We sell hand tools to joiners and serious amateurs, and our range lacks a small plane for end grain, chamfers and fitting joints.
We need an adjustable-mouth block plane, used in one hand.

1. Volume and price: 20,000 a year, for the middle of the market. Cost matters, but the tool must feel solid and last for decades.
2. Size: a sole at least 145 mm long. The whole tool is at most 210 mm long, 60 mm wide and 75 mm high, and weighs at most 0.8 kg.
3. Blade: the trade's standard width of 1-5/8 in (41.3 mm). At least 10 mm can be sharpened away before it is replaced.
4. Depth: the edge moves from above the sole to at least 0.3 mm below it, at every stage of the blade's wear. It is set with the blade clamped. Finger movement of 10 mm shifts the blade by no more than 0.05 mm.
5. Levelling: the blade can be skewed at least 1.5° each way.
6. Mouth: the opening ahead of the edge adjusts without tools, from 0.5 mm or less to at least 4 mm. The sole ahead of the edge and behind it lies in one plane within 0.05 mm.
7. Sharpening: the blade comes out and goes back without tools. The clamp shuts with at most 50 N from a thumb and gives the same grip each time.
8. Loads: 150 N of cutting thrust on the edge, 150 N from the palm, 80 N from the forefinger at the front, 60 N on the clamp and 50 N on any other hand control.
9. Environment: wood dust, damp hands and unheated workshops. Owners wipe the tool with oil.

---

## What the hand and the wood ask

The palm pushes from behind, the forefinger presses the toe, and thumb and middle finger grip the sides. The blade must stay put under 150 N, yet move by hundredths of a millimetre when a finger asks. I therefore separate the clamp, the depth feed, the levelling and the mouth, so that each is set alone.

| Choice | Taken | Rejected | Why it loses |
|---|---|---|---|
| Blade | bevel up, on a 21° bed | bevel down at 45° | a 121.5 mm blade would stand 86 mm high, over the 75 mm limit |
| Depth feed | wheel and 3:1 rocker | wheel that moves the blade directly | with a 1.058 mm pitch, 0.05 mm per 10 mm of finger needs a 67 mm wheel, wider than the plane may be |
| Clamp | cam with a fixed throw | thumbscrew | its grip depends on how hard it is turned each time |
| Mouth | plate moved by an eccentric lever | plate pushed by hand | 1 mm of finger is 1 mm of mouth |

## A low blade, held close to its edge

Bed and bevel, 21° + 25°, give a 46° cutting angle. The bed reaches to 2.7 mm behind the edge. With the bevel down, a 2 mm blade could be held no nearer than its bevel's heel, 2/sin 25° = 4.7 mm away. A pedestal carries the blade's rear, under the cam.

The blade's thrust along the bed is 150 × cos 21° = 140 N.

## A clamp that repeats its grip

The lever cap hooks under a screw head 42 mm up the bed. Its nose presses 12 mm from the edge and its cam at 75 mm. For 300 N at the cam, the nose gives 300 × 33/30 = 330 N and the screw carries 630 N. Bed friction at 0.1 to 0.2 holds 63 to 126 N of the thrust, and the depth feed takes the rest.

The cam's ramp climbs 4 mm a turn at 6.8 mm radius, which is 5.35°. It ends in a level dwell, so the shut cam has no slope to creep down. Counting friction at ramp and foot, the thumb needs 24 to 40 N at 23.3 mm radius. The owner can overtighten the screw, so I size the clamp's pieces for 600 N at the cam, or 1,260 N at the screw.

## Feeding the edge

With blade and cap both rubbing at 0.2, moving the clamped blade takes 2 × 0.2 × 630 = 250 N. That is the feed's design load.

A brass wheel climbs a fixed 9/32-24 post. Its rim is a round bead in a rocker's parallel fork, 23.15 mm from the pivot. The rocker's tooth sits 7.7 mm from the pivot, in a groove under the blade. One turn moves the blade at most 1.058 × 7.7/23.15 = 0.35 mm. The tooth's neck, 1.4 × 2.28 mm, sees 250 × 0.8/0.745 = 270 MPa, so the rocker is case hardened.

The stroke is about 4.2 mm after play. Five grooves 3 mm apart let the owner move the tooth back as the blade shortens.

## Levelling it

A flat lever turns round the cap screw's spigot and carries a roller 10 mm behind it, in the blade's slot. A swing of 10.8° moves the roller 1.87 mm, or 1.57 mm after play in slot, roller and eye. At 52 mm from the edge that is 1.7°. The blade narrows from 41.3 to 40.2 mm toward its tail, for room between the cheeks.

## Closing the mouth

The sole ahead of the blade is a separate plate, guided in a recess with 0.2 mm of side play. The eccentric lever's curved slot lies 12.7 to 17.2 mm from its pivot, so it drives the plate 4.5 mm while the tab travels about 37 mm. The front knob's stud screws into the plate. Tightening it squeezes lever, toe and plate together. The plate's boss stops 0.3 mm below the lever, so the knob cannot bottom on it.

## One casting to carry it all

Milling the body from bar would start with 2.1 kg of steel for a plane of about 0.7 kg. Sand-cast iron gives the shape, and a hard-wearing sole. The toe pad is 14.5 mm thick as cast, against 4.8 mm for the throat between it and the bed, which would freeze first and leave the pad unfed. Pad, screw boss, pedestal and post boss therefore get risers, on faces that are milled afterwards.

| Pieces | Material | Process | What it asks of the shape |
|---|---|---|---|
| Body, mouth plate | cast iron | sand cast, milled, tapped, ground | 1.5° draft and 1.5 mm of stock on the body, round milled corners |
| Iron (blade) | tool steel O1 | blanked, grooved, hardened, ground | round slot ends |
| Lever cap | cast steel | investment cast, plated | allows the 2 mm hood |
| Cam lever | 42CrMo4 | investment cast, hardened, plated | shallow ramps |
| Eccentric and lateral levers | C45 | stamped, hardened, plated | one thickness, easy bends |
| Rocker | 16MnCr5 | blanked, case hardened, bore honed | flat outline |
| Lateral disc | C10C | cold headed, pierced, case hardened | plain round steps |
| Knob, depth wheel | brass C360 | turned from bar | straight ribs |
| Cap screw, stud, post | C10C | cold formed, threads rolled | simple shanks |
| Rivets, eccentric pin | C10C | cold headed, peened | a shoulder to peen against |

Bought: an ISO 2338 4 × 10 dowel for the rocker, and a 5103-43 crescent ring that keeps the lateral lever on when the blade is out.

## Putting it together

1. Rivet the pin to the eccentric lever, the roller to the lateral lever and the cam to the cap. Press the stud into the knob.
2. Fit mouth plate, eccentric lever and knob. Tighten, then grind both soles in one pass; they stay a pair.
3. Drive in the post, with glue on its thread, and run down the wheel.
4. Lower the rocker, slide its fork over the bead and press in the dowel.
5. Add lateral lever, ring and cap screw.
6. Lay in the blade, hook on the cap and close the cam.

## Check against the brief

| Target | Verdict |
|---|---|
| Sole 145 mm or more | met: 165 mm |
| 210 × 60 × 75 mm | met: 185 × 58 × 65 mm, over lever tips and hood; the body is 51 mm wide, and the lateral lever's elbow stands about 7 mm outside it at full swing to one side |
| 0.8 kg | about 0.7 kg estimated; to be weighed |
| Standard blade width | met: 41.3 mm |
| 10 mm of sharpening | met: about 11 mm, with the edge still 0.3 mm out: 12.1 mm until the slot's end meets the roller, less 0.3/sin 21° |
| Edge 0.3 mm below the sole | met: 1.1 mm when new; at worst (4.2 − 3) × sin 21° = 0.4 mm from flush, which leaves 0.1 mm to draw it above the sole |
| 0.05 mm per 10 mm of finger | met: 0.04 mm on the 28 mm wheel |
| Depth set with the blade clamped | not shown: the 250 N puts 83 N on one side of the wheel, and the finger force to turn it must be worked out |
| Skew 1.5° | met: 1.7° |
| Mouth 0.5 to 4 mm | met: 0.3 to 4.8 mm with the edge flush, and up to 4.8 − 0.3/tan 21° = 4.0 mm with it 0.3 mm out; play in slot and pivot shifts each end by under 0.3 mm, and a push on the knob takes it up |
| Sole in one plane, 0.05 mm | to be tested, also with the plate moved |
| No tools, 50 N thumb, same grip | met at the 300 N setting: 24 to 40 N; an overtightened screw exceeds it, and nothing in the model limits or locks the screw, so it needs a stop or a lock before release |
| Hand and cutting loads | to be tested, above all the cap's hood and the roller's rivet |
| Dust and damp | to be tested; ground iron rusts if left unoiled |
| Solid feel, decades of use | not shown: wear of lugs, tooth and fork to be tested over many settings |
| Middle-market cost | not costed, so quotes for 20,000 a year are needed; the risers add metal to melt and cut off |

Weak spots:

- Reversing the wheel loses an estimated 0.7 turn, so the owner should finish each setting by advancing the blade.
- The cap's two lugs are unhardened and bear on about 7 mm² of cam, 85 MPa at 600 N. The screw takes up their wear.
- The soft knob stud rubs in the hardened eccentric lever, but only with the knob slack.
- If its shoulder took no share, the roller's rivet would see about 325 MPa in its 3.5 mm tenon under 50 N at the lever's tail. Annealed C10C yields below that, so this stays open: the shoulder's share must be worked out, or the tenon thickened.
- The finger hollows leave about 1.8 mm of cheek.

design.py (build123d, millimetres) builds the pieces and their assembly, and ends with product, the parts list, where each made piece names the folder of its shop programs. Its other words: bodies: what moves as one, the first standing still; joins: how the copies of a body hold; joints: a tree, each at 0 in the pose drawn; after: joints that move first; holds_by: the pair that keeps a setting, or hand, or load; lifted: off the floor for this move; flexible: thin and springy; stops: copies that meet at the end of a range; followers: pushed along until they touch; order: each copy with the way it comes from, and how far; show: about six seconds of the product at work; set: formed after fitting; comes_out: pulls right out; pushed: stays until it is moved on; carries: the load of its use; yearly: how many are made in a year; spec: the ratings, loads, sizes and flows of such a product; turn: leaves its place by turning.

FILE: design.py
"""Adjustable-mouth block plane: x across, y from toe to heel, z up from the sole."""
from math import atan, cos, degrees, hypot, radians, sin, sqrt, tan

from build123d import *


# Threads
POST_THREAD, POST_PITCH = 7.14, 1.058  # 9/32-24 on cap screw, post and wheel
STUD_THREAD, STUD_PITCH = 6.35, 1.27  # 1/4-20 UNC on the knob

# Body
LENGTH, WIDTH, END_R, CORNER_R, CHEEK_CHAMFER = 165, 51, 62, 1.5, 0.5
CHANNEL, DRAFT, STOCK = 43.8, 1.5, 1.5
CHEEK = [(-5, 7.8), (24, 12.7), (75, 39.1), (121.5, 13.6), (157, 10.3), (160.5, 4)]  # corners of the top line
CHEEK_R = [90, 50, 70, 7]
TOE_FLOOR, HEEL_FLOOR = 6, 4
PAD_W, PAD_FRONT, PAD_TOP, RIB_FRONT, RIB_TOP = 18, 11, 11.5, 35.5, 10.5
MOUTH_FRONT, MOUTH_REAR, MOUTH_R = 40.5, 48, 2.5  # the mouth and its milled corners
HOLLOW_AT, HOLLOW_L, HOLLOW_H, HOLLOW_DEPTH, HOLLOW_END_R, HOLLOW_R = (75, 18.5), 32, 17.5, 1.2, 6.3, 6.35
EDGE_Y, BED_ANGLE, BED_END = 45.5, 21, 70  # the bed under the iron
BOSS_Y, BOSS_D, SPIGOT_D, SPIGOT_TOP, SCREW_HOLE, RELIEF_AT, RELIEF_DEPTH = 86, 15.5, 11.1, -0.3, -13.5, 7, 1.6
PEDESTAL_Y, PEDESTAL_L, PEDESTAL_W, GAP_W, GAP_FLOOR = 116.5, 15, 11, 2.5, 13
PLINTH_W, PLINTH_FRONT, PLINTH_END, PLINTH_TOP = 16, 106.5, 138, 6.5
POST_Y, POST_BOSS_D = 154, 13.5
POST_BOSS_TOP, POST_HOLE = 12.5, 2  # the post is driven home on the floor of a blind tapped hole

# The bed's frame: x across, y up the bed from the edge, z square to the bed
BED = Location((0, EDGE_Y, 0), (BED_ANGLE, 0, 0))
SCREW_AT, CAM_AT = 42, 75

# Mouth
KNOB_Y, PIVOT_Y = 21.2, 37
PLATE_W, PLATE_T, PLATE_FRONT, PLATE_REAR = 43.6, 3, -0.6, 42.1
PLATE_BOSS_D, PLATE_BOSS_TOP, STUD_HOLE, TOE_SLOT_W = 10.6, 11.2, 0.9, 11.5
ECC_T, ECC_SWING, ECC_POSE, ECC_NEAR, ECC_FAR = 1.52, 31, 9, 12.7, 17.2
ECC_SLOT_W, ECC_LOOP_W, ECC_TAB_W, ECC_BEND_AT, ECC_BEND, ECC_BEND_R, ECC_TAB = 6.7, 13, 6.2, 29, 7, 4, 9.5
ECC_PIN_D, ECC_PIN_L, ECC_TENON_D, ECC_HOLE_D, ECC_HOLE_DEPTH = 3.8, 4.5, 2.5, 4, 5.5
KNOB_D, KNOB_H, KNOB_RIM, NECK_D, NECK_H, DISH_D, DISH_DEPTH, DISH_FLAT = 22, 10.5, 3.8, 11.5, 2.5, 19, 3, 4
STUD_L, STUD_PLAIN, STUD_GRIP, STUD_SEAT_D = 8.3, 1.3, 5.5, 6.3
KNURL_MODULE, KNURL_ANGLE, KNOB_RIBS, WHEEL_RIBS = 0.3, 25, 72, 92  # straight knurls, cut with a hob

# Iron: 1-5/8 in, the standard width of a block plane's blade
IRON_W, IRON_L, IRON_T, BEVEL = 41.3, 121.5, 2, 25
IRON_TAIL_W = 40.2  # narrower toward its tail, the iron has room to skew between the cheeks
SLOT_W, SLOT_FROM, SLOT_TO = 11.1, 31.5, 69.5  # 12 mm can be sharpened away before the slot's rear end meets the lateral disc
GROOVES, GROOVE_PITCH, GROOVE_W, GROOVE_L, GROOVE_DEPTH = 5, 3, 1.8, 10, 1.25  # the adjuster's stroke is 1.4 longer than a pitch

# Lever cap, cam and screw
# Grey iron in sand needs walls of 3.5: the cap with its 2 mm hood is investment cast in plain carbon steel
CAP_W, CAP_WALL, CAP_NOSE, NOSE_L, CAP_UNDER, CAP_FACE, PANEL_FRONT = 43, 2, 10.5, 3, 5, 8, 16.5
HOOD_AT, HOOD_R = (78, 1), 35.7
RIM = [(PANEL_FRONT, 8.6), (33, 10.2), (49, 12.8), (62, 15.9), (74, 21.9), (82, 29.6), (88, 37.5)]
KEY_AT, KEY_D, KEY_W, BEAD, BEAD_TOP = 32, 11.2, 7.6, 1, 8.7
BRIDGE_R, BRIDGE_Z, BRIDGE_TOP, BRIDGE_UNDER, BRIDGE_REAR, WINDOW_W, RIVET_SEAT = 9, 9.3, 11, 6.5, 77, 7.8, 10
DIAMOND_W, DIAMOND_L, DIAMOND_H = 2.2, 3.4, 0.55
CAM_SWING, CAM_R, CAM_ARM_W, CAM_TAB_AT, CAM_TAB_L, CAM_TAB_H = 39, 8.6, 3.4, (23.3, 13.8), 11.4, 6.8
CAM_LEAD, CAM_DWELL, RAMP_R, RAMP_W, RAMP_TOP = 4, 15, 6.8, 3, 5.4  # the ramps end in a level dwell, on which the shut cam can't creep back
CAM_FOOT_R, CAM_UNDER, CAM_TOP, CAM_BORE, CAM_RECESS = 7, 2.4, 5.7, 4.95, 4.4  # the rivet's head stays sunk in the foot of the open cam
CAM_ROOM_R, CAM_FLOAT, RIVET_D, RIVET_TENON_D, RIVET_HEAD_D, RIVET_HEAD_H = 9.3, 0.25, 4.8, 3.5, 6.6, 1
SCREW_HEAD_D, SCREW_HEAD_H, SCREW_L, SCREW_PLAIN, SCREW_SLOT_W, SCREW_SLOT_DEPTH, SCREW_POSE = 9.8, 3.3, 17.5, 6, 1.2, 1.8, 16

# Depth adjuster
WHEEL_D, WHEEL_RIM, BEAD_AT, WHEEL_WEB, WHEEL_Z, COVE_R, COVE_BLEND = 28, 3.5, 12.35, 2.2, 17.6, 3.175, 30  # the rim is a round bead, with a land for its knurl
HUB_D, HUB_L, POST_L, POINT_D, POINT_L = 11, 4.5, 31.8, 5.5, 2.5
PIN_Y, PIN_Z, PIN_D, PIN_L, PIN_HOLE, PIN_SPOT_D, PIN_SPOT_AT = 118.5, 20.5, 4, 10, 3.99, 4.8, 4.8  # an ISO 2338 dowel; its axis passes 4 mm over the cheeks
ROCKER_T, ROCKER_HOLE, ROCKER_HUB_R, TOOTH_W, TOOTH_NECK, TOOTH_TIP = 2.28, 4.03, 5.4, 1.68, 1.4, 0.3
FORK_W, FORK_TIP, PRONG_W = 3.66, 25.6, 2.4  # a parallel fork on the round bead has the same play at every angle
TOOTH_ARM, ROCKER_SWING = 7.7, 16.5  # a turn of the wheel moves the iron 0.35 mm
FORK_ARM = POST_Y - BEAD_AT - PIN_Y
ROCKER_POSE = degrees(atan((WHEEL_Z - PIN_Z) / FORK_ARM))
GROOVE_AT = (BED.inverse() * Pos(0, PIN_Y, PIN_Z)).position.Y - TOOTH_ARM * sin(radians(ROCKER_POSE))  # a new iron has the tooth in its first groove

# Lateral adjuster
LAT_T, LAT_W, LAT_BEND_AT, LAT_BEND, LAT_BEND_R, LAT_TAIL, LAT_TIP_R, LAT_POSE = 1.9, 5.6, 83, 33, 6, 16, 1.8, 3.5
LAT_SEAT, LAT_SWING, EYE_D, EYE_OUT, LAT_REST_AT = -4, 10.8, 11.25, 17, 73
LAT_PATH = [(0, 0), (-12.4, 21), (-20, 59), (0, 77), (0, LAT_BEND_AT)]  # the arm passes between pedestal and cheek
DISC_AT, DISC_D, DISC_BORE, DISC_FOOT_D, DISC_FOOT = 10, 10.8, 4.95, 6.8, 2  # the disc stands on a foot, over the spigot and its ring
RING_D, RING_T, RING_GAP, RING_GROOVE_D, RING_GROOVE_W = 12.9, 0.64, 8.8, 10, 0.75  # crescent retaining ring 5103-43 for a 7/16 in shaft
DISC_H = IRON_T - LAT_SEAT - LAT_T


def sole_plan(grow=0.0):
    with BuildSketch() as plan:
        with Locations((0, END_R), (0, LENGTH - END_R)):
            Circle(END_R + grow)
        Rectangle(WIDTH + 2 * grow, 3 * LENGTH, mode=Mode.INTERSECT)
        fillet(plan.vertices().filter_by(lambda v: abs(v.X) > WIDTH / 2 - 1), CORNER_R + grow)
    return plan.sketch


def cheek_line():
    with BuildLine() as line:
        FilletPolyline(*CHEEK, radius=CHEEK_R)
    return line.wire()


def make_body_casting():
    """The body as it leaves the sand, with stock on every face that is machined."""
    bed_z = lambda y: (y - EDGE_Y) * tan(radians(BED_ANGLE)) + STOCK / cos(radians(BED_ANGLE))
    with BuildPart() as channel:  # the sand between the cheeks
        with BuildSketch(Plane.YZ) as floor:  # toe, rib, throat, bed and heel
            Polygon((-5, TOE_FLOOR), (RIB_FRONT - 0.5, TOE_FLOOR), (RIB_FRONT, RIB_TOP), (MOUTH_FRONT + STOCK, RIB_TOP),
                    (MOUTH_FRONT + STOCK + 0.3, bed_z(MOUTH_REAR + 2)), (MOUTH_REAR + 2, bed_z(MOUTH_REAR + 2)), (BED_END, bed_z(BED_END)),
                    (BED_END + 0.5, HEEL_FLOOR), (LENGTH + 5, HEEL_FLOOR), (LENGTH + 5, 40), (-5, 40), align=None)
            corners = floor.vertices().sort_by(Axis.X)
            fillet([corners[k] for k in (2, 3, 5, 8)], 2)
        extrude(amount=WIDTH, both=True)
        with BuildSketch(Plane.XZ):
            Trapezoid(CHANNEL + 80 * tan(radians(DRAFT)), 40, 90 - DRAFT, rotation=180, align=(Align.CENTER, Align.MAX))
        extrude(amount=2 * LENGTH, both=True, mode=Mode.INTERSECT)
        fillet(channel.edges().filter_by(lambda e: abs(e.center().X) > 20 and e.bounding_box().max.Z < 20), 1.8)
    with BuildPart() as seats:  # screw boss and pedestal
        with BuildSketch(Plane.XY.offset(HEEL_FLOOR)):
            with Locations((0, BOSS_Y)):
                Circle(BOSS_D / 2)
            with Locations((0, PEDESTAL_Y)):
                RectangleRounded(PEDESTAL_W, PEDESTAL_L, 2)
        extrude(amount=30, taper=DRAFT)
        split(bisect_by=Plane(BED).offset(STOCK), keep=Keep.BOTTOM)
    with BuildPart() as casting:
        extrude(sole_plan(STOCK + 0.6).moved(Pos(0, 0, -STOCK)), 40, taper=1)
        with BuildSketch(Plane.YZ):
            with BuildLine():
                add(cheek_line())
                Polyline(CHEEK[-1], (LENGTH + 5, CHEEK[-1][1]), (LENGTH + 5, -STOCK), (CHEEK[0][0], -STOCK), CHEEK[0])
            make_face()
        extrude(amount=WIDTH, both=True, mode=Mode.INTERSECT)
        add(channel.part, mode=Mode.SUBTRACT)
        add(seats.part)
        with BuildSketch(Plane.XY.offset(HEEL_FLOOR)):  # the pedestal's plinth runs back under the rocker
            with Locations((0, PLINTH_FRONT)):
                RectangleRounded(PLINTH_W, PLINTH_END - PLINTH_FRONT, 3, align=(Align.CENTER, Align.MIN))
        extrude(amount=PLINTH_TOP - HEEL_FLOOR, taper=DRAFT)
        with BuildSketch(Plane.XY.offset(HEEL_FLOOR)):  # boss for the post
            with Locations((0, POST_Y)):
                Circle(POST_BOSS_D / 2)
        extrude(amount=POST_BOSS_TOP + STOCK - HEEL_FLOOR, taper=3)
        for z in (HEEL_FLOOR, PLINTH_TOP):
            level = casting.faces().filter_by(Plane.XY).filter_by_position(Axis.Z, z, z + 0.1)[0]
            fillet([e for w in level.inner_wires() for e in w.edges()], 2)
        with BuildSketch(Plane.YZ.shift_origin((0, BOSS_Y, HEEL_FLOOR))):  # low rib from cheek to cheek
            with BuildLine():
                FilletPolyline((-5, 0), (-2.2, 0), (-2, 4), (2, 4), (2.2, 0), (5, 0), radius=[2, 1.5, 1.5, 2])
                Polyline((5, 0), (5, -1), (-5, -1), (-5, 0))
            make_face()
        extrude(amount=WIDTH / 2 - 1, both=True)
        add(pad())
    return casting.part


def pad():
    """The raised pad under the eccentric lever, blended into the toe."""
    with BuildPart() as raised:
        with Locations((0, 20, TOE_FLOOR)):
            Box(40, 60, 1, align=(Align.CENTER, Align.CENTER, Align.MAX))
        with BuildSketch(Plane.XY.offset(TOE_FLOOR)):
            with Locations((0, PAD_FRONT - 0.8)):
                RectangleRounded(PAD_W + 1.6, 36, 6, align=(Align.CENTER, Align.MIN))
        extrude(amount=PAD_TOP + STOCK - TOE_FLOOR, taper=8)
        fillet(raised.edges().filter_by_position(Axis.Z, TOE_FLOOR, TOE_FLOOR + 0.1).filter_by(lambda e: abs(e.center().X) < 15 and 0 < e.center().Y < 48), 3)
        with Locations((0, MOUTH_FRONT + STOCK + 0.1, TOE_FLOOR)):
            Box(36, 36, 10, align=(Align.CENTER, Align.MAX, Align.MIN), mode=Mode.INTERSECT)
    return raised.part


def hollow_floor():
    """The floor of a finger hollow: an oval of four arcs."""
    rim = sqrt(HOLLOW_DEPTH * (2 * HOLLOW_R - HOLLOW_DEPTH))
    a, b, r = HOLLOW_L / 2 - rim, HOLLOW_H / 2 - rim, HOLLOW_END_R - rim
    side_r = ((a - r) ** 2 + b**2 - r**2) / (2 * (b - r))
    with BuildSketch() as oval:
        for mode, y in ((Mode.ADD, side_r - b), (Mode.INTERSECT, b - side_r)):
            with Locations((0, y)):
                Circle(side_r, mode=mode)
        fillet(oval.vertices(), r)
    return oval.sketch


def make_body():
    with BuildPart() as hollow:
        with BuildSketch(Plane.YZ.offset(WIDTH / 2 - HOLLOW_DEPTH)):
            with Locations(HOLLOW_AT):
                add(hollow_floor())
            offset(amount=HOLLOW_R)
        extrude(amount=2 * HOLLOW_R)
        fillet(hollow.faces().sort_by(Axis.X)[0].edges(), HOLLOW_R)
    with BuildPart() as body:
        add(make_body_casting())
        with BuildSketch():
            add(sole_plan())
        extrude(amount=40, mode=Mode.INTERSECT)
        chamfer(body.edges().filter_by(lambda e: abs(e.center().X) > WIDTH / 2 - 0.01 and e.bounding_box().min.Z > 1), CHEEK_CHAMFER)
        add([hollow.part, hollow.part.mirror(Plane.YZ)], mode=Mode.SUBTRACT)
        with BuildSketch(Plane.XY.offset(PAD_TOP)):  # top of the pad
            Rectangle(PAD_W + 4, 2 * MOUTH_REAR)
        extrude(amount=3, mode=Mode.SUBTRACT)
        with BuildSketch():  # recess for the mouth plate
            Rectangle(CHANNEL, 2 * (MOUTH_REAR - MOUTH_R))
        extrude(amount=PLATE_T, mode=Mode.SUBTRACT)
        with BuildSketch():  # mouth, and the slot for the plate's boss
            with Locations((0, (MOUTH_FRONT + MOUTH_REAR) / 2)):
                RectangleRounded(CHANNEL, MOUTH_REAR - MOUTH_FRONT, MOUTH_R)
            with Locations((0, PIVOT_Y - (ECC_NEAR + ECC_FAR) / 2)):
                SlotCenterToCenter(ECC_FAR - ECC_NEAR, TOE_SLOT_W, rotation=90)
        extrude(amount=PAD_TOP + 3, mode=Mode.SUBTRACT)
        with BuildSketch(Plane(BED)):  # bed, and the rear seat on the pedestal
            with Locations((0, -0.3)):
                RectangleRounded(CHANNEL, 33, 3.2, align=(Align.CENTER, Align.MIN))
            with Locations((0, GROOVE_AT)):
                Rectangle(20, 26)
        extrude(amount=5, mode=Mode.SUBTRACT)
        with BuildSketch(Plane(BED).offset(LAT_SEAT)):  # seat and spigot for the lateral lever
            with Locations((0, SCREW_AT)):
                Circle(12)
                Circle(SPIGOT_D / 2, mode=Mode.SUBTRACT)
        extrude(amount=6, mode=Mode.SUBTRACT)
        with BuildSketch(Plane(BED).offset(LAT_SEAT + LAT_T)):  # groove for the retaining ring
            with Locations((0, SCREW_AT)):
                Circle(SPIGOT_D)
                Circle(RING_GROOVE_D / 2, mode=Mode.SUBTRACT)
        extrude(amount=RING_GROOVE_W, mode=Mode.SUBTRACT)
        with Locations(BED * Pos(0, SCREW_AT + RELIEF_AT, LAT_SEAT)):  # room for the disc's rivet
            Box(BOSS_D, 4, 2 * RELIEF_DEPTH, align=(Align.CENTER, Align.MIN, Align.CENTER), mode=Mode.SUBTRACT)
        with Locations(BED * Pos(0, SCREW_AT, SPIGOT_TOP)):
            Cylinder(8, 4, align=(Align.CENTER, Align.CENTER, Align.MIN), mode=Mode.SUBTRACT)
            Hole(POST_THREAD / 2, SPIGOT_TOP - SCREW_HOLE)
        with Locations((0, POST_Y, POST_BOSS_TOP)):
            Cylinder(9, 3, align=(Align.CENTER, Align.CENTER, Align.MIN), mode=Mode.SUBTRACT)
            Hole(POST_THREAD / 2, POST_BOSS_TOP - POST_HOLE)
        with Locations((0, PIVOT_Y, PAD_TOP)):
            Hole(ECC_HOLE_D / 2, ECC_HOLE_DEPTH)
        with Locations((0, PEDESTAL_Y, GAP_FLOOR)):  # gap for the rocker
            Box(GAP_W, 20, 20, align=(Align.CENTER, Align.CENTER, Align.MIN), mode=Mode.SUBTRACT)
        with Locations(Location((-PIN_SPOT_AT - 1, PIN_Y, PIN_Z), (0, -90, 0))):  # spot-faced and reamed for the rocker's pin
            CounterBoreHole(PIN_HOLE / 2, PIN_SPOT_D / 2, 1, PEDESTAL_W + 2)
    return body.part


def plate_plan():
    with BuildSketch() as plan:
        with Locations((0, PLATE_FRONT - KNOB_Y + END_R)):
            Circle(END_R)
        with Locations((0, PLATE_REAR - KNOB_Y)):
            Rectangle(PLATE_W, LENGTH, align=(Align.CENTER, Align.MAX), mode=Mode.INTERSECT)
    return plan.sketch


def make_mouth_plate():
    with BuildPart() as plate:
        extrude(plate_plan(), PLATE_T)
        with BuildSketch():  # tapped boss
            Circle(PLATE_BOSS_D / 2)
        extrude(amount=PLATE_BOSS_TOP)
        with Locations((0, 0, PLATE_BOSS_TOP)):
            Hole(STUD_THREAD / 2, PLATE_BOSS_TOP - STUD_HOLE)
    return plate.part


def lever_tail(length, width, corner=None):
    """A strip along y from the origin, with a round end or with rounded corners."""
    with BuildSketch() as tail:
        if corner:
            RectangleRounded(width, 2 * length, corner)
        else:
            SlotOverall(2 * length, width, rotation=90)
        split(bisect_by=Plane.XZ, keep=Keep.BOTTOM)
    return tail.sketch


def bent_lever(plan, tail, thickness, at, angle, radius):
    """A sheet lever whose tail is bent down where the plan ends, at y = at."""
    line = Axis((0, at, -radius), (-1, 0, 0))
    with BuildPart() as lever:
        extrude(plan, thickness, dir=(0, 0, 1))
        revolve(lever.faces().sort_by(Axis.Y)[-1], line, angle)
        add(Solid.extrude(Pos(0, at) * tail.face(), (0, 0, thickness)).rotate(line, angle))
    return lever.part


def eccentric_plan():
    along = lambda angle, r: (-r * sin(radians(angle)), r * cos(radians(angle)))
    track = Edge.make_three_point_arc(along(ECC_SWING, ECC_NEAR), along(-ECC_POSE, PIVOT_Y - KNOB_Y), along(-ECC_SWING, ECC_FAR))
    with BuildSketch() as plan:
        SlotArc(track, ECC_LOOP_W)
        Circle(ECC_TAB_W / 2)
        Rectangle(ECC_TAB_W, ECC_BEND_AT, align=(Align.CENTER, Align.MIN))
        roots = lambda y0, y1: plan.vertices().filter_by(lambda v: abs(v.X) < ECC_TAB_W / 2 + 0.01 and y0 < v.Y < y1)
        fillet(roots(3.5, ECC_NEAR), 2)
        fillet(roots(ECC_FAR, ECC_BEND_AT - 1), 4.5)
        SlotArc(track, ECC_SLOT_W, mode=Mode.SUBTRACT)
        Circle(ECC_TENON_D / 2, mode=Mode.SUBTRACT)
    return plan.sketch


def make_eccentric_lever():
    return bent_lever(eccentric_plan(), lever_tail(ECC_TAB, ECC_TAB_W), ECC_T, ECC_BEND_AT, ECC_BEND, ECC_BEND_R)


def turned(*outline):
    """A piece revolved about z from (radius, z) corners."""
    with BuildPart() as piece:
        with BuildSketch(Plane.XZ):
            Polygon(*outline, align=None)
        revolve(axis=Axis.Z)
    return piece.part


def rivet(body_d, body_l, tenon_d, grip, head_d, head_h):
    """A shouldered rivet as set: its body below z = 0, its tenon through the grip, and the peened head."""
    with BuildPart() as piece:
        with BuildSketch(Plane.XZ):
            with BuildLine():
                Polyline((0, grip + head_h), (0, -body_l), (body_d / 2 - 0.3, -body_l), (body_d / 2, 0.3 - body_l), (body_d / 2, 0),
                         (tenon_d / 2, 0), (tenon_d / 2, grip), (head_d / 2, grip))
                TangentArc((0, grip + head_h), (head_d / 2, grip), tangent=(1, 0))
            make_face()
        revolve(axis=Axis.Z)
    return piece.part


def make_eccentric_pin():
    """The lever's pivot, riveted in its rear end; its body turns in the toe pad"""
    return rivet(ECC_PIN_D, ECC_PIN_L, ECC_TENON_D, ECC_T, 3.8, 0.9)


def make_lateral_disc():
    """A roller on the lateral lever; it stands in the iron's slot"""
    bore, foot, r = DISC_BORE / 2, DISC_FOOT_D / 2, DISC_D / 2
    with BuildPart() as disc:
        add(turned((bore, 0), (foot, 0), (foot, DISC_FOOT), (r, DISC_FOOT), (r, DISC_H - 0.3), (r - 0.3, DISC_H), (bore, DISC_H)))
        fillet(disc.edges().filter_by(GeomType.CIRCLE).filter_by_position(Axis.Z, DISC_FOOT, DISC_FOOT).sort_by(SortBy.RADIUS)[0], 0.2)
    return disc.part


def pivot_rivet(shank, grip, head_h):
    """A shouldered rivet with a flat head: a piece turns on its shank"""
    with BuildPart() as piece:
        add(rivet(RIVET_D, shank + 0.5, RIVET_TENON_D, grip, RIVET_D, head_h))
        with Locations((0, 0, -shank)):
            Cylinder(RIVET_HEAD_D / 2, RIVET_HEAD_H, align=(Align.CENTER, Align.CENTER, Align.MAX))
    return piece.part


def make_cam_rivet():
    return pivot_rivet(BRIDGE_UNDER - CAM_RECESS + CAM_FLOAT, RIVET_SEAT - BRIDGE_UNDER, 1.6)


def make_disc_rivet():
    return pivot_rivet(DISC_H + 0.15, LAT_T, 1.2)


def knurl(ribs, bottom, top):
    """The grooves of a straight cut knurl."""
    with BuildPart() as grooves:
        with BuildSketch(Plane.XY.offset(bottom)):
            with PolarLocations(KNURL_MODULE * (ribs - 2.5) / 2, ribs):
                flank = 0.06 + 0.7 * tan(radians(KNURL_ANGLE))
                Polygon((0, 0.06), (0, -0.06), (0.7, -flank), (0.7, flank), align=None)
        extrude(amount=top - bottom)
    return grooves.part

def knob_outline():
    r, seat, rim, dish = KNOB_D / 2, STUD_SEAT_D / 2, KNOB_H - KNOB_RIM, KNOB_H - DISH_DEPTH
    with BuildSketch(Plane.XZ) as outline:
        with BuildLine():
            Polyline((DISH_FLAT / 2, dish), (0, dish), (0, STUD_GRIP), (seat, STUD_GRIP), (seat, 0), (NECK_D / 2, 0), (NECK_D / 2, NECK_H))
            RadiusArc((NECK_D / 2, NECK_H), (r - 0.8, rim - 0.4), 5)
            Polyline((r - 0.8, rim - 0.4), (r, rim), (r, KNOB_H - 0.4), (r - 0.4, KNOB_H), (DISH_D / 2, KNOB_H))
            RadiusArc((DISH_D / 2, KNOB_H), (DISH_FLAT / 2, dish), 15)
        make_face()
    return outline.sketch


def make_knob():
    with BuildPart() as knob:
        revolve(knob_outline(), Axis.Z)
        add(knurl(KNOB_RIBS, 0, KNOB_H), mode=Mode.SUBTRACT)
    return knob.part


def make_knob_stud():
    """Knurled where it is pressed into the knob"""
    r = STUD_THREAD / 2
    return turned((0, -STUD_L), (r - 0.8, -STUD_L), (r, 0.8 - STUD_L), (r, STUD_GRIP - 0.5), (r - 0.3, STUD_GRIP), (0, STUD_GRIP))


def iron_plan():
    half, tail, centre = IRON_W / 2, IRON_TAIL_W / 2, IRON_L - IRON_TAIL_W / 2
    with BuildSketch() as plan:
        with BuildLine():
            Polyline((-tail, centre), (-half, SLOT_FROM), (-half, 0), (half, 0), (half, SLOT_FROM), (tail, centre))
            ThreePointArc((tail, centre), (0, IRON_L), (-tail, centre))
        make_face()
        with Locations((0, (SLOT_FROM + SLOT_TO) / 2)):
            SlotOverall(SLOT_TO - SLOT_FROM, SLOT_W, rotation=90, mode=Mode.SUBTRACT)
    return plan.sketch


def make_iron():
    with BuildPart() as iron:
        extrude(iron_plan(), IRON_T)
        split(bisect_by=Plane.XY.rotated((BEVEL, 0, 0)), keep=Keep.BOTTOM)
        with BuildSketch():  # grooves for the rocker's tooth
            with Locations([(0, GROOVE_AT + k * GROOVE_PITCH) for k in range(GROOVES)]):
                SlotOverall(GROOVE_L, GROOVE_W)
        extrude(amount=GROOVE_DEPTH, mode=Mode.SUBTRACT)
    return iron.part


def hood(wall=0.0):
    """The cap's outer shape, or with a wall the room inside it: an arch that runs back and rolls down."""
    half, top = CAP_W / 2 - wall, HOOD_R - wall
    with BuildPart() as shape:
        with BuildSketch(Plane.XZ.shift_origin((0, 0, HOOD_AT[1])).offset(-HOOD_AT[0])) as arch:
            Rectangle(2 * half, top - half, align=(Align.CENTER, Align.MIN))
            with Locations((0, top - half)):
                Circle(half)
            split(bisect_by=Plane.XZ, keep=Keep.BOTTOM)
        extrude(amount=HOOD_AT[0])
        revolve(arch.sketch.face(), Axis((0, *HOOD_AT), (-1, 0, 0)), 90)
    return shape.part


def ramp(start, end, height):
    """Two ramps about z, from start to end degrees, that are level on one side of 0 and helical on the other; height is how far they reach above or below their face."""
    rise = CAM_LEAD / 360
    with BuildPart() as helical:
        path = Edge.make_helix(CAM_LEAD, rise * (end - start), RAMP_R)
        with BuildSketch(Plane.XZ):
            with Locations((RAMP_R, height / 2)):
                Rectangle(RAMP_W, abs(height))
        sweep(path=path, is_frenet=True)
        split(bisect_by=Plane.XY.offset(-rise * start), keep=Keep.TOP if height > 0 else Keep.BOTTOM)
    return [Location((0, 0, RAMP_TOP + rise * start), turn + start) * helical.part for turn in (0, 180)]


def keyhole(grow=0.0):
    with BuildSketch() as hole:
        with Locations((0, KEY_AT)):
            Circle(KEY_D / 2 + grow)
        SlotCenterPoint((0, (KEY_AT + SCREW_AT) / 2), (0, SCREW_AT + 0.1), KEY_W + 2 * grow)
        fillet(hole.vertices().filter_by(lambda v: KEY_AT + 2 < v.Y < SCREW_AT - 2), 4 - grow)
    return hole.sketch


def window(grow=0.0):
    r = BRIDGE_R + WINDOW_W / 2
    arc = Edge.make_circle(r, Plane.XY.shift_origin((0, CAM_AT)), 270 - CAM_SWING - 4, 270 + CAM_SWING + 4)
    with BuildSketch() as slot:
        SlotArc(arc, WINDOW_W + 2 * grow)
    return slot.sketch


def hood_opening(boss=True):
    """The plan of the opening behind the bridge, with or without the boss that juts into it."""
    with BuildSketch() as opening:
        with Locations((0, BRIDGE_REAR)):
            RectangleRounded(CAP_W - 2 * CAP_WALL + 0.2, 50, 7, align=(Align.CENTER, Align.MIN))
        if boss:
            with Locations((0, CAM_AT)):
                Circle(BRIDGE_R, mode=Mode.SUBTRACT)
            fillet(opening.vertices().filter_by(lambda v: abs(v.X) < BRIDGE_R and v.Y < BRIDGE_REAR + 1), 2)
    return opening.sketch


def diamonds():
    """The field of small pyramids on the cap's face."""
    w, l = DIAMOND_W / 2, DIAMOND_L / 2
    with BuildPart() as diamond:
        with BuildSketch():
            Polygon((w - 0.05, 0), (0, l - 0.08), (0.05 - w, 0), (0, 0.08 - l), align=None)
        loft([diamond.pending_faces.pop(), Vertex(0, 0, DIAMOND_H)])
    spots = [(i * w, PANEL_FRONT + 0.5 + j * l) for j in range(27) for i in range(-16, 17) if (i + j) % 2]
    return [Pos(x, y, CAP_FACE) * diamond.part for x, y in spots if hypot(x, y - KEY_AT) > KEY_D / 2 and hypot(x, y - CAM_AT) > BRIDGE_R + WINDOW_W]


def make_lever_cap():
    inner = CAP_W / 2 - CAP_WALL
    with BuildPart() as room:  # under the hood
        extrude(hood_opening(), BRIDGE_Z)
        extrude(hood_opening(boss=False).moved(Pos(0, 0, BRIDGE_Z)), HOOD_R)
        add(hood(CAP_WALL), mode=Mode.INTERSECT)
    with BuildPart() as cap:
        add(hood())
        with BuildSketch(Plane.YZ):  # side view: nose, rim and underside
            with BuildLine():
                Spline(*RIM)
                Polyline(RIM[-1], (125, RIM[-1][1]), (125, CAP_UNDER), (PANEL_FRONT + 3, CAP_UNDER), (CAP_NOSE + NOSE_L, IRON_T), (CAP_NOSE, IRON_T), (CAP_NOSE, IRON_T + 0.6))
                RadiusArc((CAP_NOSE, IRON_T + 0.6), RIM[0], 7.5)
            make_face()
        extrude(amount=CAP_W, both=True, mode=Mode.INTERSECT)
        with BuildSketch(Plane.XY.offset(CAP_FACE)):  # the sunk face between the walls
            with BuildLine():
                FilletPolyline((0, PANEL_FRONT + 0.3), (inner - 0.8, PANEL_FRONT + 0.3), (inner, 58), radius=1.5)
                Spline((inner, 58), (18.3, 73), (15.8, 79.5), (0, 83), tangents=((0, 1), (-1, 0)))
                mirror(about=Plane.YZ)
            make_face()
        extrude(amount=40, mode=Mode.SUBTRACT)
        with BuildSketch(Plane.YZ):  # the bridge rises from the face
            Polygon((63, CAP_FACE), (86, CAP_FACE), (86, BRIDGE_Z), (71, BRIDGE_Z), align=None)
        extrude(amount=inner + 1, both=True)
        with BuildSketch(Plane.XY.offset(CAP_FACE)):  # beads round keyhole and window
            add([keyhole(BEAD), window(BEAD)])
        extrude(amount=BEAD_TOP - CAP_FACE)
        add(room.part, mode=Mode.SUBTRACT)
        with BuildSketch(Plane.XZ.offset(-CAM_AT)):  # boss on the bridge, dished for the rivet
            with BuildLine():
                Polyline((BRIDGE_R - 2.5, BRIDGE_TOP), (4, BRIDGE_TOP), (2.6, RIVET_SEAT), (0, RIVET_SEAT), (0, CAP_FACE), (BRIDGE_R - 0.1, CAP_FACE), (BRIDGE_R - 0.1, BRIDGE_Z))
                TangentArc((BRIDGE_R - 2.5, BRIDGE_TOP), (BRIDGE_R - 0.1, BRIDGE_Z), tangent=(1, 0))
            make_face()
        revolve(axis=Axis((0, CAM_AT, 0), (0, 0, 1)))
        with Locations((0, CAM_AT, 0)):  # recess and two lugs for the cam
            Cylinder(CAM_ROOM_R, 2 * BRIDGE_UNDER, mode=Mode.SUBTRACT)
            add(ramp(-10, 10, 1.5))
            Cylinder(RIVET_TENON_D / 2, 30, mode=Mode.SUBTRACT)
        add(diamonds(), clean=False)
        extrude(keyhole() + window(), 20, dir=(0, 0, 1), mode=Mode.SUBTRACT)
    return cap.part


def make_cam_lever():
    """Drawn with its thumb tab toward -y, in the middle of its swing; z as on the bed."""
    with BuildPart() as arm:
        with BuildSketch(Plane.YZ.rotated((0, 0, 180))) as side:
            with BuildLine():
                Polyline((BRIDGE_R + 0.4, 8), (BRIDGE_R + 0.4, CAM_TOP), (CAM_R - 2, CAM_TOP), (CAM_R - 2, CAM_UNDER), (10.5, CAM_UNDER))
                Spline((10.5, CAM_UNDER), (12.8, 5.5), (15.3, 9), (22, 11.2))
                Line((22, 11.2), (22, 15))
                Spline((22, 15), (17.5, 13.2), (13, 11.5), (BRIDGE_R + 0.4, 8))
            make_face()
            with Locations(CAM_TAB_AT):
                Ellipse(CAM_TAB_L / 2, CAM_TAB_H / 2, rotation=10)
        extrude(amount=CAM_ARM_W / 2, both=True)
        fillet(arm.edges().filter_by(GeomType.ELLIPSE).filter_by(lambda e: e.length > 3), 0.9)
    with BuildPart() as cam:  # disc, foot and ramps
        add(turned((0, IRON_T), (CAM_FOOT_R, IRON_T), (CAM_R, CAM_UNDER), (CAM_R, 4.4), (5, 4.4), (4.8, CAM_TOP), (0, CAM_TOP)))
        add(arm.part)
        add(ramp(CAM_DWELL - 2 * CAM_SWING - 14, CAM_DWELL + 13, -1.5), rotation=(0, 0, CAM_SWING - CAM_DWELL))
        with Locations(Location((0, 0, IRON_T), (180, 0, 0))):
            CounterBoreHole(CAM_BORE / 2, RIVET_HEAD_D / 2 + 0.2, CAM_RECESS - IRON_T)
    return cam.part


def screw_blank():
    r, head = POST_THREAD / 2, SCREW_HEAD_D / 2
    with BuildPart() as screw:
        with BuildSketch(Plane.XZ):
            with BuildLine():
                Polyline((0, SCREW_HEAD_H), (0, -SCREW_L), (r - 0.7, -SCREW_L), (r, 0.7 - SCREW_L), (r, 0), (head, 0), (head, 1))
                TangentArc((0, SCREW_HEAD_H), (head, 1), tangent=(1, 0))
            make_face()
        revolve(axis=Axis.Z)
    return screw.part


def make_cap_screw():
    with BuildPart() as screw:
        add(screw_blank())
        with Locations((0, 0, SCREW_HEAD_H)):
            Box(SCREW_HEAD_D + 1, SCREW_SLOT_W, 2 * SCREW_SLOT_DEPTH, mode=Mode.SUBTRACT)
    return screw.part


def make_depth_post():
    """A threaded post with a dog point that seats it, and a slot to drive it by"""
    r, point = POST_THREAD / 2, POINT_D / 2
    with BuildPart() as post:
        add(turned((0, 0), (point - 0.3, 0), (point, 0.3), (point, POINT_L), (r, POINT_L + 0.8), (r, POST_L - 0.7), (r - 0.7, POST_L), (0, POST_L)))
        with Locations((0, 0, POST_L)):
            Box(POST_THREAD + 1, SCREW_SLOT_W, 2 * SCREW_SLOT_DEPTH, mode=Mode.SUBTRACT)
    return post.part


def on_bead(angle, off=0.0):
    """(radius, z) of a point so far off the wheel's bead, so many degrees inward from its crest."""
    return BEAD_AT - (WHEEL_RIM / 2 + off) * sin(radians(angle)), (WHEEL_RIM / 2 + off) * cos(radians(angle))


def make_depth_wheel():
    top, bore, hub, web = WHEEL_RIM / 2, POST_THREAD / 2, HUB_D / 2, WHEEL_WEB / 2
    cove_r, cove_z = on_bead(COVE_BLEND, COVE_R)
    cove_start, dish_end = (cove_r - sqrt(COVE_R**2 - (cove_z - top) ** 2), top), (BEAD_AT - sqrt(top**2 - web**2), -web)
    with BuildPart() as wheel:
        with BuildSketch(Plane.XZ):  # hub, cove, bead and dish; the web is sunk on both sides to clear the fork's tips
            with BuildLine():
                Polyline(dish_end, (bore, -web), (bore, top + HUB_L), (hub - 0.4, top + HUB_L), (hub, top + HUB_L - 0.4), (hub, top), cove_start)
                ThreePointArc(cove_start, (cove_r, cove_z - COVE_R), on_bead(COVE_BLEND))
                ThreePointArc(on_bead(COVE_BLEND), on_bead(-90), dish_end)
            make_face()
            Rectangle(WHEEL_D, WHEEL_D, mode=Mode.INTERSECT)
        revolve(axis=Axis.Z)
        add(knurl(WHEEL_RIBS, -top, top), mode=Mode.SUBTRACT)
    return wheel.part


def rocker_plan():
    """The rocker from the side, level in the middle of its swing, about its pin: x toward the heel, y up"""
    neck, prong = TOOTH_NECK / 2, FORK_W / 2 + PRONG_W
    with BuildSketch() as plan:
        with Locations(Rot(Z=BED_ANGLE) * Pos(0, TOOTH_ARM)):
            Circle(TOOTH_W / 2)
            with Locations((0, TOOTH_TIP)):
                Rectangle(4, 2, align=(Align.CENTER, Align.MIN), mode=Mode.SUBTRACT)
            Polygon((-neck, 0), (-neck, -0.8), (-3, -4), (3, -4), (neck, -0.8), (neck, 0), align=None)
        Circle(ROCKER_HUB_R)
        with Locations(Rot(Z=-ROCKER_SWING)):  # this foot lands flat on the gap's floor at the end of the forward stroke
            RectangleRounded(7.5, PIN_Z - GAP_FLOOR, 1.5, align=(Align.MAX, Align.MAX))
        Polygon((0, ROCKER_HUB_R), (0, -ROCKER_HUB_R), (FORK_TIP, -prong), (FORK_TIP, prong), align=None)
        with Locations((FORK_ARM + 3, 0)):
            SlotCenterToCenter(7, FORK_W, mode=Mode.SUBTRACT)
        fillet(plan.vertices().group_by(Axis.X)[-1], 0.9)
        Circle(ROCKER_HOLE / 2, mode=Mode.SUBTRACT)
    return plan.sketch


def make_rocker():
    with BuildPart() as rocker:
        extrude(rocker_plan(), ROCKER_T, dir=(0, 0, 1))
    return rocker.part


def lateral_plan():
    with BuildSketch() as plan:
        with BuildLine():
            FilletPolyline(*LAT_PATH, radius=8)
        trace(line_width=LAT_W)
        Circle(EYE_OUT / 2)
        with Locations((0, LAT_REST_AT)):  # pressed down, the lever lands here on the post
            Circle(6.5)
        SlotCenterPoint((0, DISC_AT / 2), (0, DISC_AT), 11)
        Circle(EYE_D / 2, mode=Mode.SUBTRACT)
        with Locations((0, DISC_AT)):
            Circle(RIVET_TENON_D / 2, mode=Mode.SUBTRACT)
    return plan.sketch


def make_lateral_lever():
    return bent_lever(lateral_plan(), lever_tail(LAT_TAIL, LAT_W, LAT_TIP_R), LAT_T, LAT_BEND_AT, LAT_BEND, LAT_BEND_R)


def make_lateral_ring():
    """Pushed into the spigot's groove from the toe's side, it keeps the lateral lever on the body"""
    with BuildPart() as ring:
        with BuildSketch():
            Circle(RING_D / 2)
            Circle(RING_GROOVE_D / 2, mode=Mode.SUBTRACT)
            Rectangle(RING_GAP, RING_D, align=(Align.CENTER, Align.MIN), mode=Mode.SUBTRACT)
        extrude(amount=RING_T)
    return ring.part


def make_rocker_pin():
    """Dowel pin ISO 2338"""
    with BuildPart() as pin:
        Cylinder(PIN_D / 2, PIN_L, align=(Align.CENTER, Align.CENTER, Align.MIN))
        chamfer(pin.edges().filter_by(GeomType.CIRCLE), 0.4)
    return pin.part


SKEW = degrees(atan(DISC_AT * sin(radians(LAT_POSE)) / (SCREW_AT + DISC_AT)))
ECCENTRIC = Location((0, PIVOT_Y, PAD_TOP), 180 + ECC_POSE)
CAM = BED * Location((0, CAM_AT, 0), -CAM_SWING)
LATERAL = BED * Location((0, SCREW_AT, LAT_SEAT), LAT_POSE)

if __name__ == "__main__":
    assembly = Compound(children=[
        Location() * make_body(),  # Body-1
        Location((0, KNOB_Y, 0)) * make_mouth_plate(),  # Mouth plate-1
        ECCENTRIC * make_eccentric_lever(),  # Eccentric lever-1
        ECCENTRIC * make_eccentric_pin(),  # Eccentric pin-1
        Location((0, KNOB_Y, PAD_TOP + ECC_T)) * make_knob(),  # Knob-1
        Location((0, KNOB_Y, PAD_TOP + ECC_T)) * make_knob_stud(),  # Knob stud-1
        Location((0, POST_Y, POST_HOLE)) * make_depth_post(),  # Depth post-1
        Location((0, POST_Y, WHEEL_Z)) * make_depth_wheel(),  # Depth wheel-1
        Plane.YZ.location * Location((PIN_Y, PIN_Z, -ROCKER_T / 2), ROCKER_POSE) * make_rocker(),  # Rocker-1
        Location((-PIN_L / 2, PIN_Y, PIN_Z), (0, 90, 0)) * make_rocker_pin(),  # Rocker pin-1
        LATERAL * make_lateral_lever(),  # Lateral lever-1
        LATERAL * Location((0, DISC_AT, LAT_T)) * make_lateral_disc(),  # Lateral disc-1
        LATERAL * Location((0, DISC_AT, LAT_T), (180, 0, 0)) * make_disc_rivet(),  # Disc rivet-1
        BED * Location((0, SCREW_AT, LAT_SEAT + LAT_T + RING_GROOVE_W - RING_T)) * make_lateral_ring(),  # Lateral ring-1
        BED * Location((0, SCREW_AT, BEAD_TOP), SCREW_POSE) * make_cap_screw(),  # Cap screw-1
        BED * Location((0, 0, 0), SKEW) * make_iron(),  # Iron-1
        BED * make_lever_cap(),  # Lever cap-1
        CAM * make_cam_lever(),  # Cam lever-1
        BED * Location((0, CAM_AT, BRIDGE_UNDER)) * make_cam_rivet(),  # Cam rivet-1
    ])

ON_BED = lambda along, above=0: tuple((BED * Pos(0, along, above)).position)
UP_BED, OFF_BED = Plane(BED).y_dir, Plane(BED).z_dir
UP, DOWN = [0, 0, 1], [0, 0, -1]
ECC_RANGE = [-ECC_SWING - ECC_POSE, ECC_SWING - ECC_POSE]
LAT_RANGE = [-LAT_SWING - LAT_POSE, LAT_SWING - LAT_POSE]
WHEEL_RANGE = [round((z - WHEEL_Z) * 360 / POST_PITCH) for z in (POST_BOSS_TOP + WHEEL_WEB / 2, PIN_Z + FORK_ARM * tan(radians(ROCKER_SWING)))]
ROCKER_RANGE = [-ROCKER_SWING - ROCKER_POSE, ROCKER_SWING - ROCKER_POSE]
CAM_RANGE = [-1, 2 * CAM_SWING + 1]
GROUND_IRON = "#767a7e steel"
POST_M = {"d": POST_THREAD, "pitch": POST_PITCH}
STUD_M = {"d": STUD_THREAD, "pitch": STUD_PITCH}

product = {
    "name": "Adjustable-mouth block plane",
    "yearly": 20000,
    "pieces": {
        "Body": {"folder": "body", "material": "cast iron", "finish": GROUND_IRON, "inside": "black paint",
                 "threads": [{"male": False, **POST_M, "from": ON_BED(SCREW_AT, SPIGOT_TOP), "to": ON_BED(SCREW_AT, SCREW_HOLE)},
                             {"male": False, **POST_M, "from": [0, POST_Y, POST_BOSS_TOP], "to": [0, POST_Y, POST_HOLE]}]},
        "Mouth plate": {"folder": "mouth_plate", "material": "cast iron", "finish": GROUND_IRON,
                        "threads": [{"male": False, **STUD_M, "from": [0, 0, PLATE_BOSS_TOP], "to": [0, 0, STUD_HOLE]}]},
        "Eccentric lever": {"folder": "eccentric_lever", "material": "steel C45", "finish": "nickel"},
        "Eccentric pin": {"folder": "eccentric_pin", "material": "cold-heading steel C10C", "finish": "nickel", "set": True},
        "Knob": {"folder": "knob", "material": "brass C360", "finish": "brass"},
        "Knob stud": {"folder": "knob_stud", "material": "cold-heading steel C10C", "finish": "blackened steel",
                      "threads": [{"male": True, **STUD_M, "from": [0, 0, -STUD_L], "to": [0, 0, -STUD_PLAIN]}]},
        "Depth post": {"folder": "depth_post", "material": "cold-heading steel C10C", "finish": "blackened steel",
                       "threads": [{"male": True, **POST_M, "from": [0, 0, POINT_L], "to": [0, 0, POST_L]}]},
        "Depth wheel": {"folder": "depth_wheel", "material": "brass C360", "finish": "brass",
                        "threads": [{"male": False, **POST_M, "from": [0, 0, -WHEEL_WEB / 2], "to": [0, 0, WHEEL_RIM / 2 + HUB_L]}]},
        "Rocker": {"folder": "rocker", "material": "case-hardening steel 16MnCr5", "finish": "blackened steel"},
        "Rocker pin": {"bought": f"ISO2338 {PIN_D}x{PIN_L}"},
        "Lateral lever": {"folder": "lateral_lever", "material": "steel C45", "finish": "nickel"},
        "Lateral disc": {"folder": "lateral_disc", "material": "cold-heading steel C10C", "finish": "blackened steel"},
        "Disc rivet": {"folder": "disc_rivet", "material": "cold-heading steel C10C", "finish": "nickel", "set": True},
        "Lateral ring": {"bought": "crescent retaining ring 5103-43 for a 7/16 in shaft", "material": "spring steel", "finish": "blackened steel", "grams": 0.2, "flexible": True},
        "Cap screw": {"folder": "cap_screw", "material": "cold-heading steel C10C", "finish": "nickel",
                      "threads": [{"male": True, **POST_M, "from": [0, 0, -SCREW_L], "to": [0, 0, -SCREW_PLAIN]}]},
        "Iron": {"folder": "iron", "material": "tool steel O1", "finish": GROUND_IRON},
        "Lever cap": {"folder": "lever_cap", "material": "cast steel", "finish": "nickel"},
        "Cam lever": {"folder": "cam_lever", "material": "alloy steel 42CrMo4", "finish": "nickel"},
        "Cam rivet": {"folder": "cam_rivet", "material": "cold-heading steel C10C", "finish": "nickel", "set": True},
    },

    "bodies": {
        "body": ["Body-1", "Depth post-1", "Rocker pin-1", "Lateral ring-1"], "cap": ["Lever cap-1", "Cam rivet-1"], "screw": ["Cap screw-1"],
        "plate": ["Mouth plate-1"], "knob": ["Knob-1", "Knob stud-1"], "eccentric": ["Eccentric lever-1", "Eccentric pin-1"],
        "wheel": ["Depth wheel-1"], "rocker": ["Rocker-1"], "iron": ["Iron-1"],
        "lateral": ["Lateral lever-1", "Disc rivet-1"], "disc": ["Lateral disc-1"], "cam": ["Cam lever-1"],
    },
    "joins": [["Eccentric pin-1", "Eccentric lever-1", "stake"], ["Disc rivet-1", "Lateral lever-1", "stake"],
              ["Cam rivet-1", "Lever cap-1", "stake"], ["Rocker pin-1", "Body-1", "press"], ["Knob stud-1", "Knob-1", "press"],
              ["Depth post-1", "Body-1", "glue"]],
    "joints": [
        {"name": "mouth", "type": "slide", "on": "body", "moves": "plate", "at": [0, KNOB_Y, 0], "axis": [0, 1, 0],
         "range": [PIVOT_Y - ECC_FAR - KNOB_Y, PIVOT_Y - ECC_NEAR - KNOB_Y], "after": {"knob": 180}, "holds_by": ["Knob-1", "Eccentric lever-1"]},
        {"name": "knob", "type": "screw", "on": "plate", "moves": "knob", "at": [0, KNOB_Y, PAD_TOP], "axis": UP, "pitch": STUD_PITCH, "range": [0, 1840], "comes_out": True},
        {"name": "eccentric", "type": "hinge", "on": "body", "moves": "eccentric", "at": [0, PIVOT_Y, PAD_TOP], "axis": UP,
         "range": ECC_RANGE, "after": {"knob": 180}, "holds_by": ["Knob-1", "Eccentric lever-1"]},
        # To set the depth, the user picks the plane up and sights along its sole, from which the edge must stand out
        {"name": "wheel", "type": "screw", "on": "body", "moves": "wheel", "at": [0, POST_Y, WHEEL_Z], "axis": UP, "pitch": POST_PITCH, "range": WHEEL_RANGE, "lifted": True},
        {"name": "rocker", "type": "hinge", "on": "body", "moves": "rocker", "at": [0, PIN_Y, PIN_Z], "axis": [1, 0, 0], "range": ROCKER_RANGE},
        {"name": "iron", "type": "turn-slide", "on": "body", "moves": "iron", "at": ON_BED(0), "axis": UP_BED, "about": OFF_BED,
         "range": {"slide": [-3.2, 1.3], "turn": [-2.65, 1.3]}, "holds_by": ["Lever cap-1", "Iron-1"]},
        {"name": "lateral", "type": "hinge", "on": "body", "moves": "lateral", "at": ON_BED(SCREW_AT, LAT_SEAT), "axis": OFF_BED, "range": LAT_RANGE},
        {"name": "disc", "type": "hinge", "on": "lateral", "moves": "disc", "at": (LATERAL * Pos(0, DISC_AT, LAT_T)).position, "axis": OFF_BED},
        {"name": "preload", "type": "screw", "on": "body", "moves": "screw", "at": ON_BED(SCREW_AT), "axis": OFF_BED, "pitch": POST_PITCH, "range": [0, 2860], "comes_out": True},
        {"name": "cap", "type": "slide", "on": "body", "moves": "cap", "at": ON_BED(SCREW_AT, BEAD_TOP), "axis": UP_BED, "range": [0, SCREW_AT - KEY_AT + 2], "after": {"cam": 70}, "holds_by": ["Cap screw-1", "Lever cap-1"]},
        {"name": "cam", "type": "hinge", "on": "cap", "moves": "cam", "at": ON_BED(CAM_AT, CAM_TOP), "axis": OFF_BED, "range": CAM_RANGE, "holds_by": ["Cam lever-1", "Lever cap-1"]},
    ],
    "stops": [{"joint": "eccentric", "at": at, "between": ["Eccentric lever-1", "Knob stud-1"]} for at in ECC_RANGE]
    + [{"joint": "lateral", "at": at, "between": ["Iron-1", "Body-1"]} for at in LAT_RANGE]
    + [{"joint": "wheel", "at": WHEEL_RANGE[0], "between": ["Depth wheel-1", "Body-1"]}, {"joint": "rocker", "at": ROCKER_RANGE[1], "between": ["Rocker-1", "Body-1"]}]
    + [{"joint": "cam", "at": at, "between": ["Cam lever-1", "Lever cap-1"]} for at in CAM_RANGE],
    "followers": [{"joint": "mouth", "between": ["Knob stud-1", "Eccentric lever-1"], "pushed": True},
                  {"joint": "rocker", "between": ["Rocker-1", "Depth wheel-1"], "pushed": True},
                  {"joint": "iron.slide", "between": ["Iron-1", "Rocker-1"], "pushed": True},
                  {"joint": "iron.turn", "between": ["Iron-1", "Lateral disc-1"], "pushed": True}],
    "carries": [{"on": ["Lever cap-1"], "newtons": 150}, {"on": ["Knob-1"], "newtons": 80}],
    "spec": {"size": [WIDTH, None, None], "grams": 700,
             "work": [{"drive": "wheel", "by": "finger", "out": "iron.slide", "travel": 4.1, "newtons": 250}],
             "loads": [{"on": "Iron-1", "newtons": 150, "way": [0, 1, 0], "at": [0, EDGE_Y + 1, 0.7]},
                       {"joint": "cam", "newtons": 60}, {"joint": "lateral", "newtons": 50}, {"joint": "eccentric", "newtons": 50}]},
    "order": [
        {"put": ["Body-1"]},
        {"put": ["Mouth plate-1"], "from": DOWN, "travel": 20},
        {"group": "eccentric", "steps": [{"put": ["Eccentric lever-1"]}, {"put": ["Eccentric pin-1"], "from": DOWN, "travel": 10}]},
        {"put": ["@eccentric"], "from": UP, "travel": 30},
        {"group": "knob", "steps": [{"put": ["Knob-1"]}, {"put": ["Knob stud-1"], "from": DOWN, "travel": 10}]},
        {"put": ["@knob"], "from": UP, "travel": 30},
        # With the knob tight, the soles of body and mouth plate are now ground in one pass; the two stay a pair
        {"put": ["Depth post-1"], "from": UP, "travel": 12},
        {"put": ["Depth wheel-1"], "from": UP, "travel": 30},
        {"put": ["Rocker-1"], "path": [Vector(0, -4.6, 0).rotate(Axis.X, ROCKER_POSE), [0, 0, 30]]},
        {"put": ["Rocker pin-1"], "from": [-1, 0, 0], "travel": 35},
        {"group": "lateral", "steps": [{"put": ["Disc rivet-1"]}, {"put": ["Lateral disc-1"], "from": -OFF_BED, "travel": 10},
                                       {"put": ["Lateral lever-1"], "from": -OFF_BED, "travel": 10}]},
        {"put": ["@lateral"], "from": OFF_BED, "travel": 40},
        {"put": ["Lateral ring-1"], "path": [-9 * UP_BED, 30 * OFF_BED]},
        {"put": ["Cap screw-1"], "from": OFF_BED, "travel": 35},
        {"put": ["Iron-1"], "from": OFF_BED, "travel": 40},
        {"group": "cap", "steps": [{"put": ["Lever cap-1"]},
                                   {"put": ["Cam lever-1"], "from": -OFF_BED, "travel": 30,
                                    "turn": {"at": (CAM * Pos(0, -16.5, 7.5)).position, "axis": Plane(CAM).x_dir, "angle": -70}},
                                   {"put": ["Cam rivet-1"], "from": -OFF_BED, "travel": 15}]},
        {"put": ["@cap"], "path": [(SCREW_AT - KEY_AT) * UP_BED, 40 * OFF_BED]},
    ],
    "show": [{"move": {"knob": 180}, "seconds": 0.5}, {"move": {"eccentric": -38}, "seconds": 0.8}, {"move": {"eccentric": -15}, "seconds": 0.4}, {"move": {"knob": 0}, "seconds": 0.5},
             {"move": {"wheel": 720}, "seconds": 1.5}, {"move": {"lateral": -11}, "seconds": 0.8}, {"move": {"cam": 70}, "seconds": 0.8}, {"move": {"cam": 0}, "seconds": 0.8}],
}
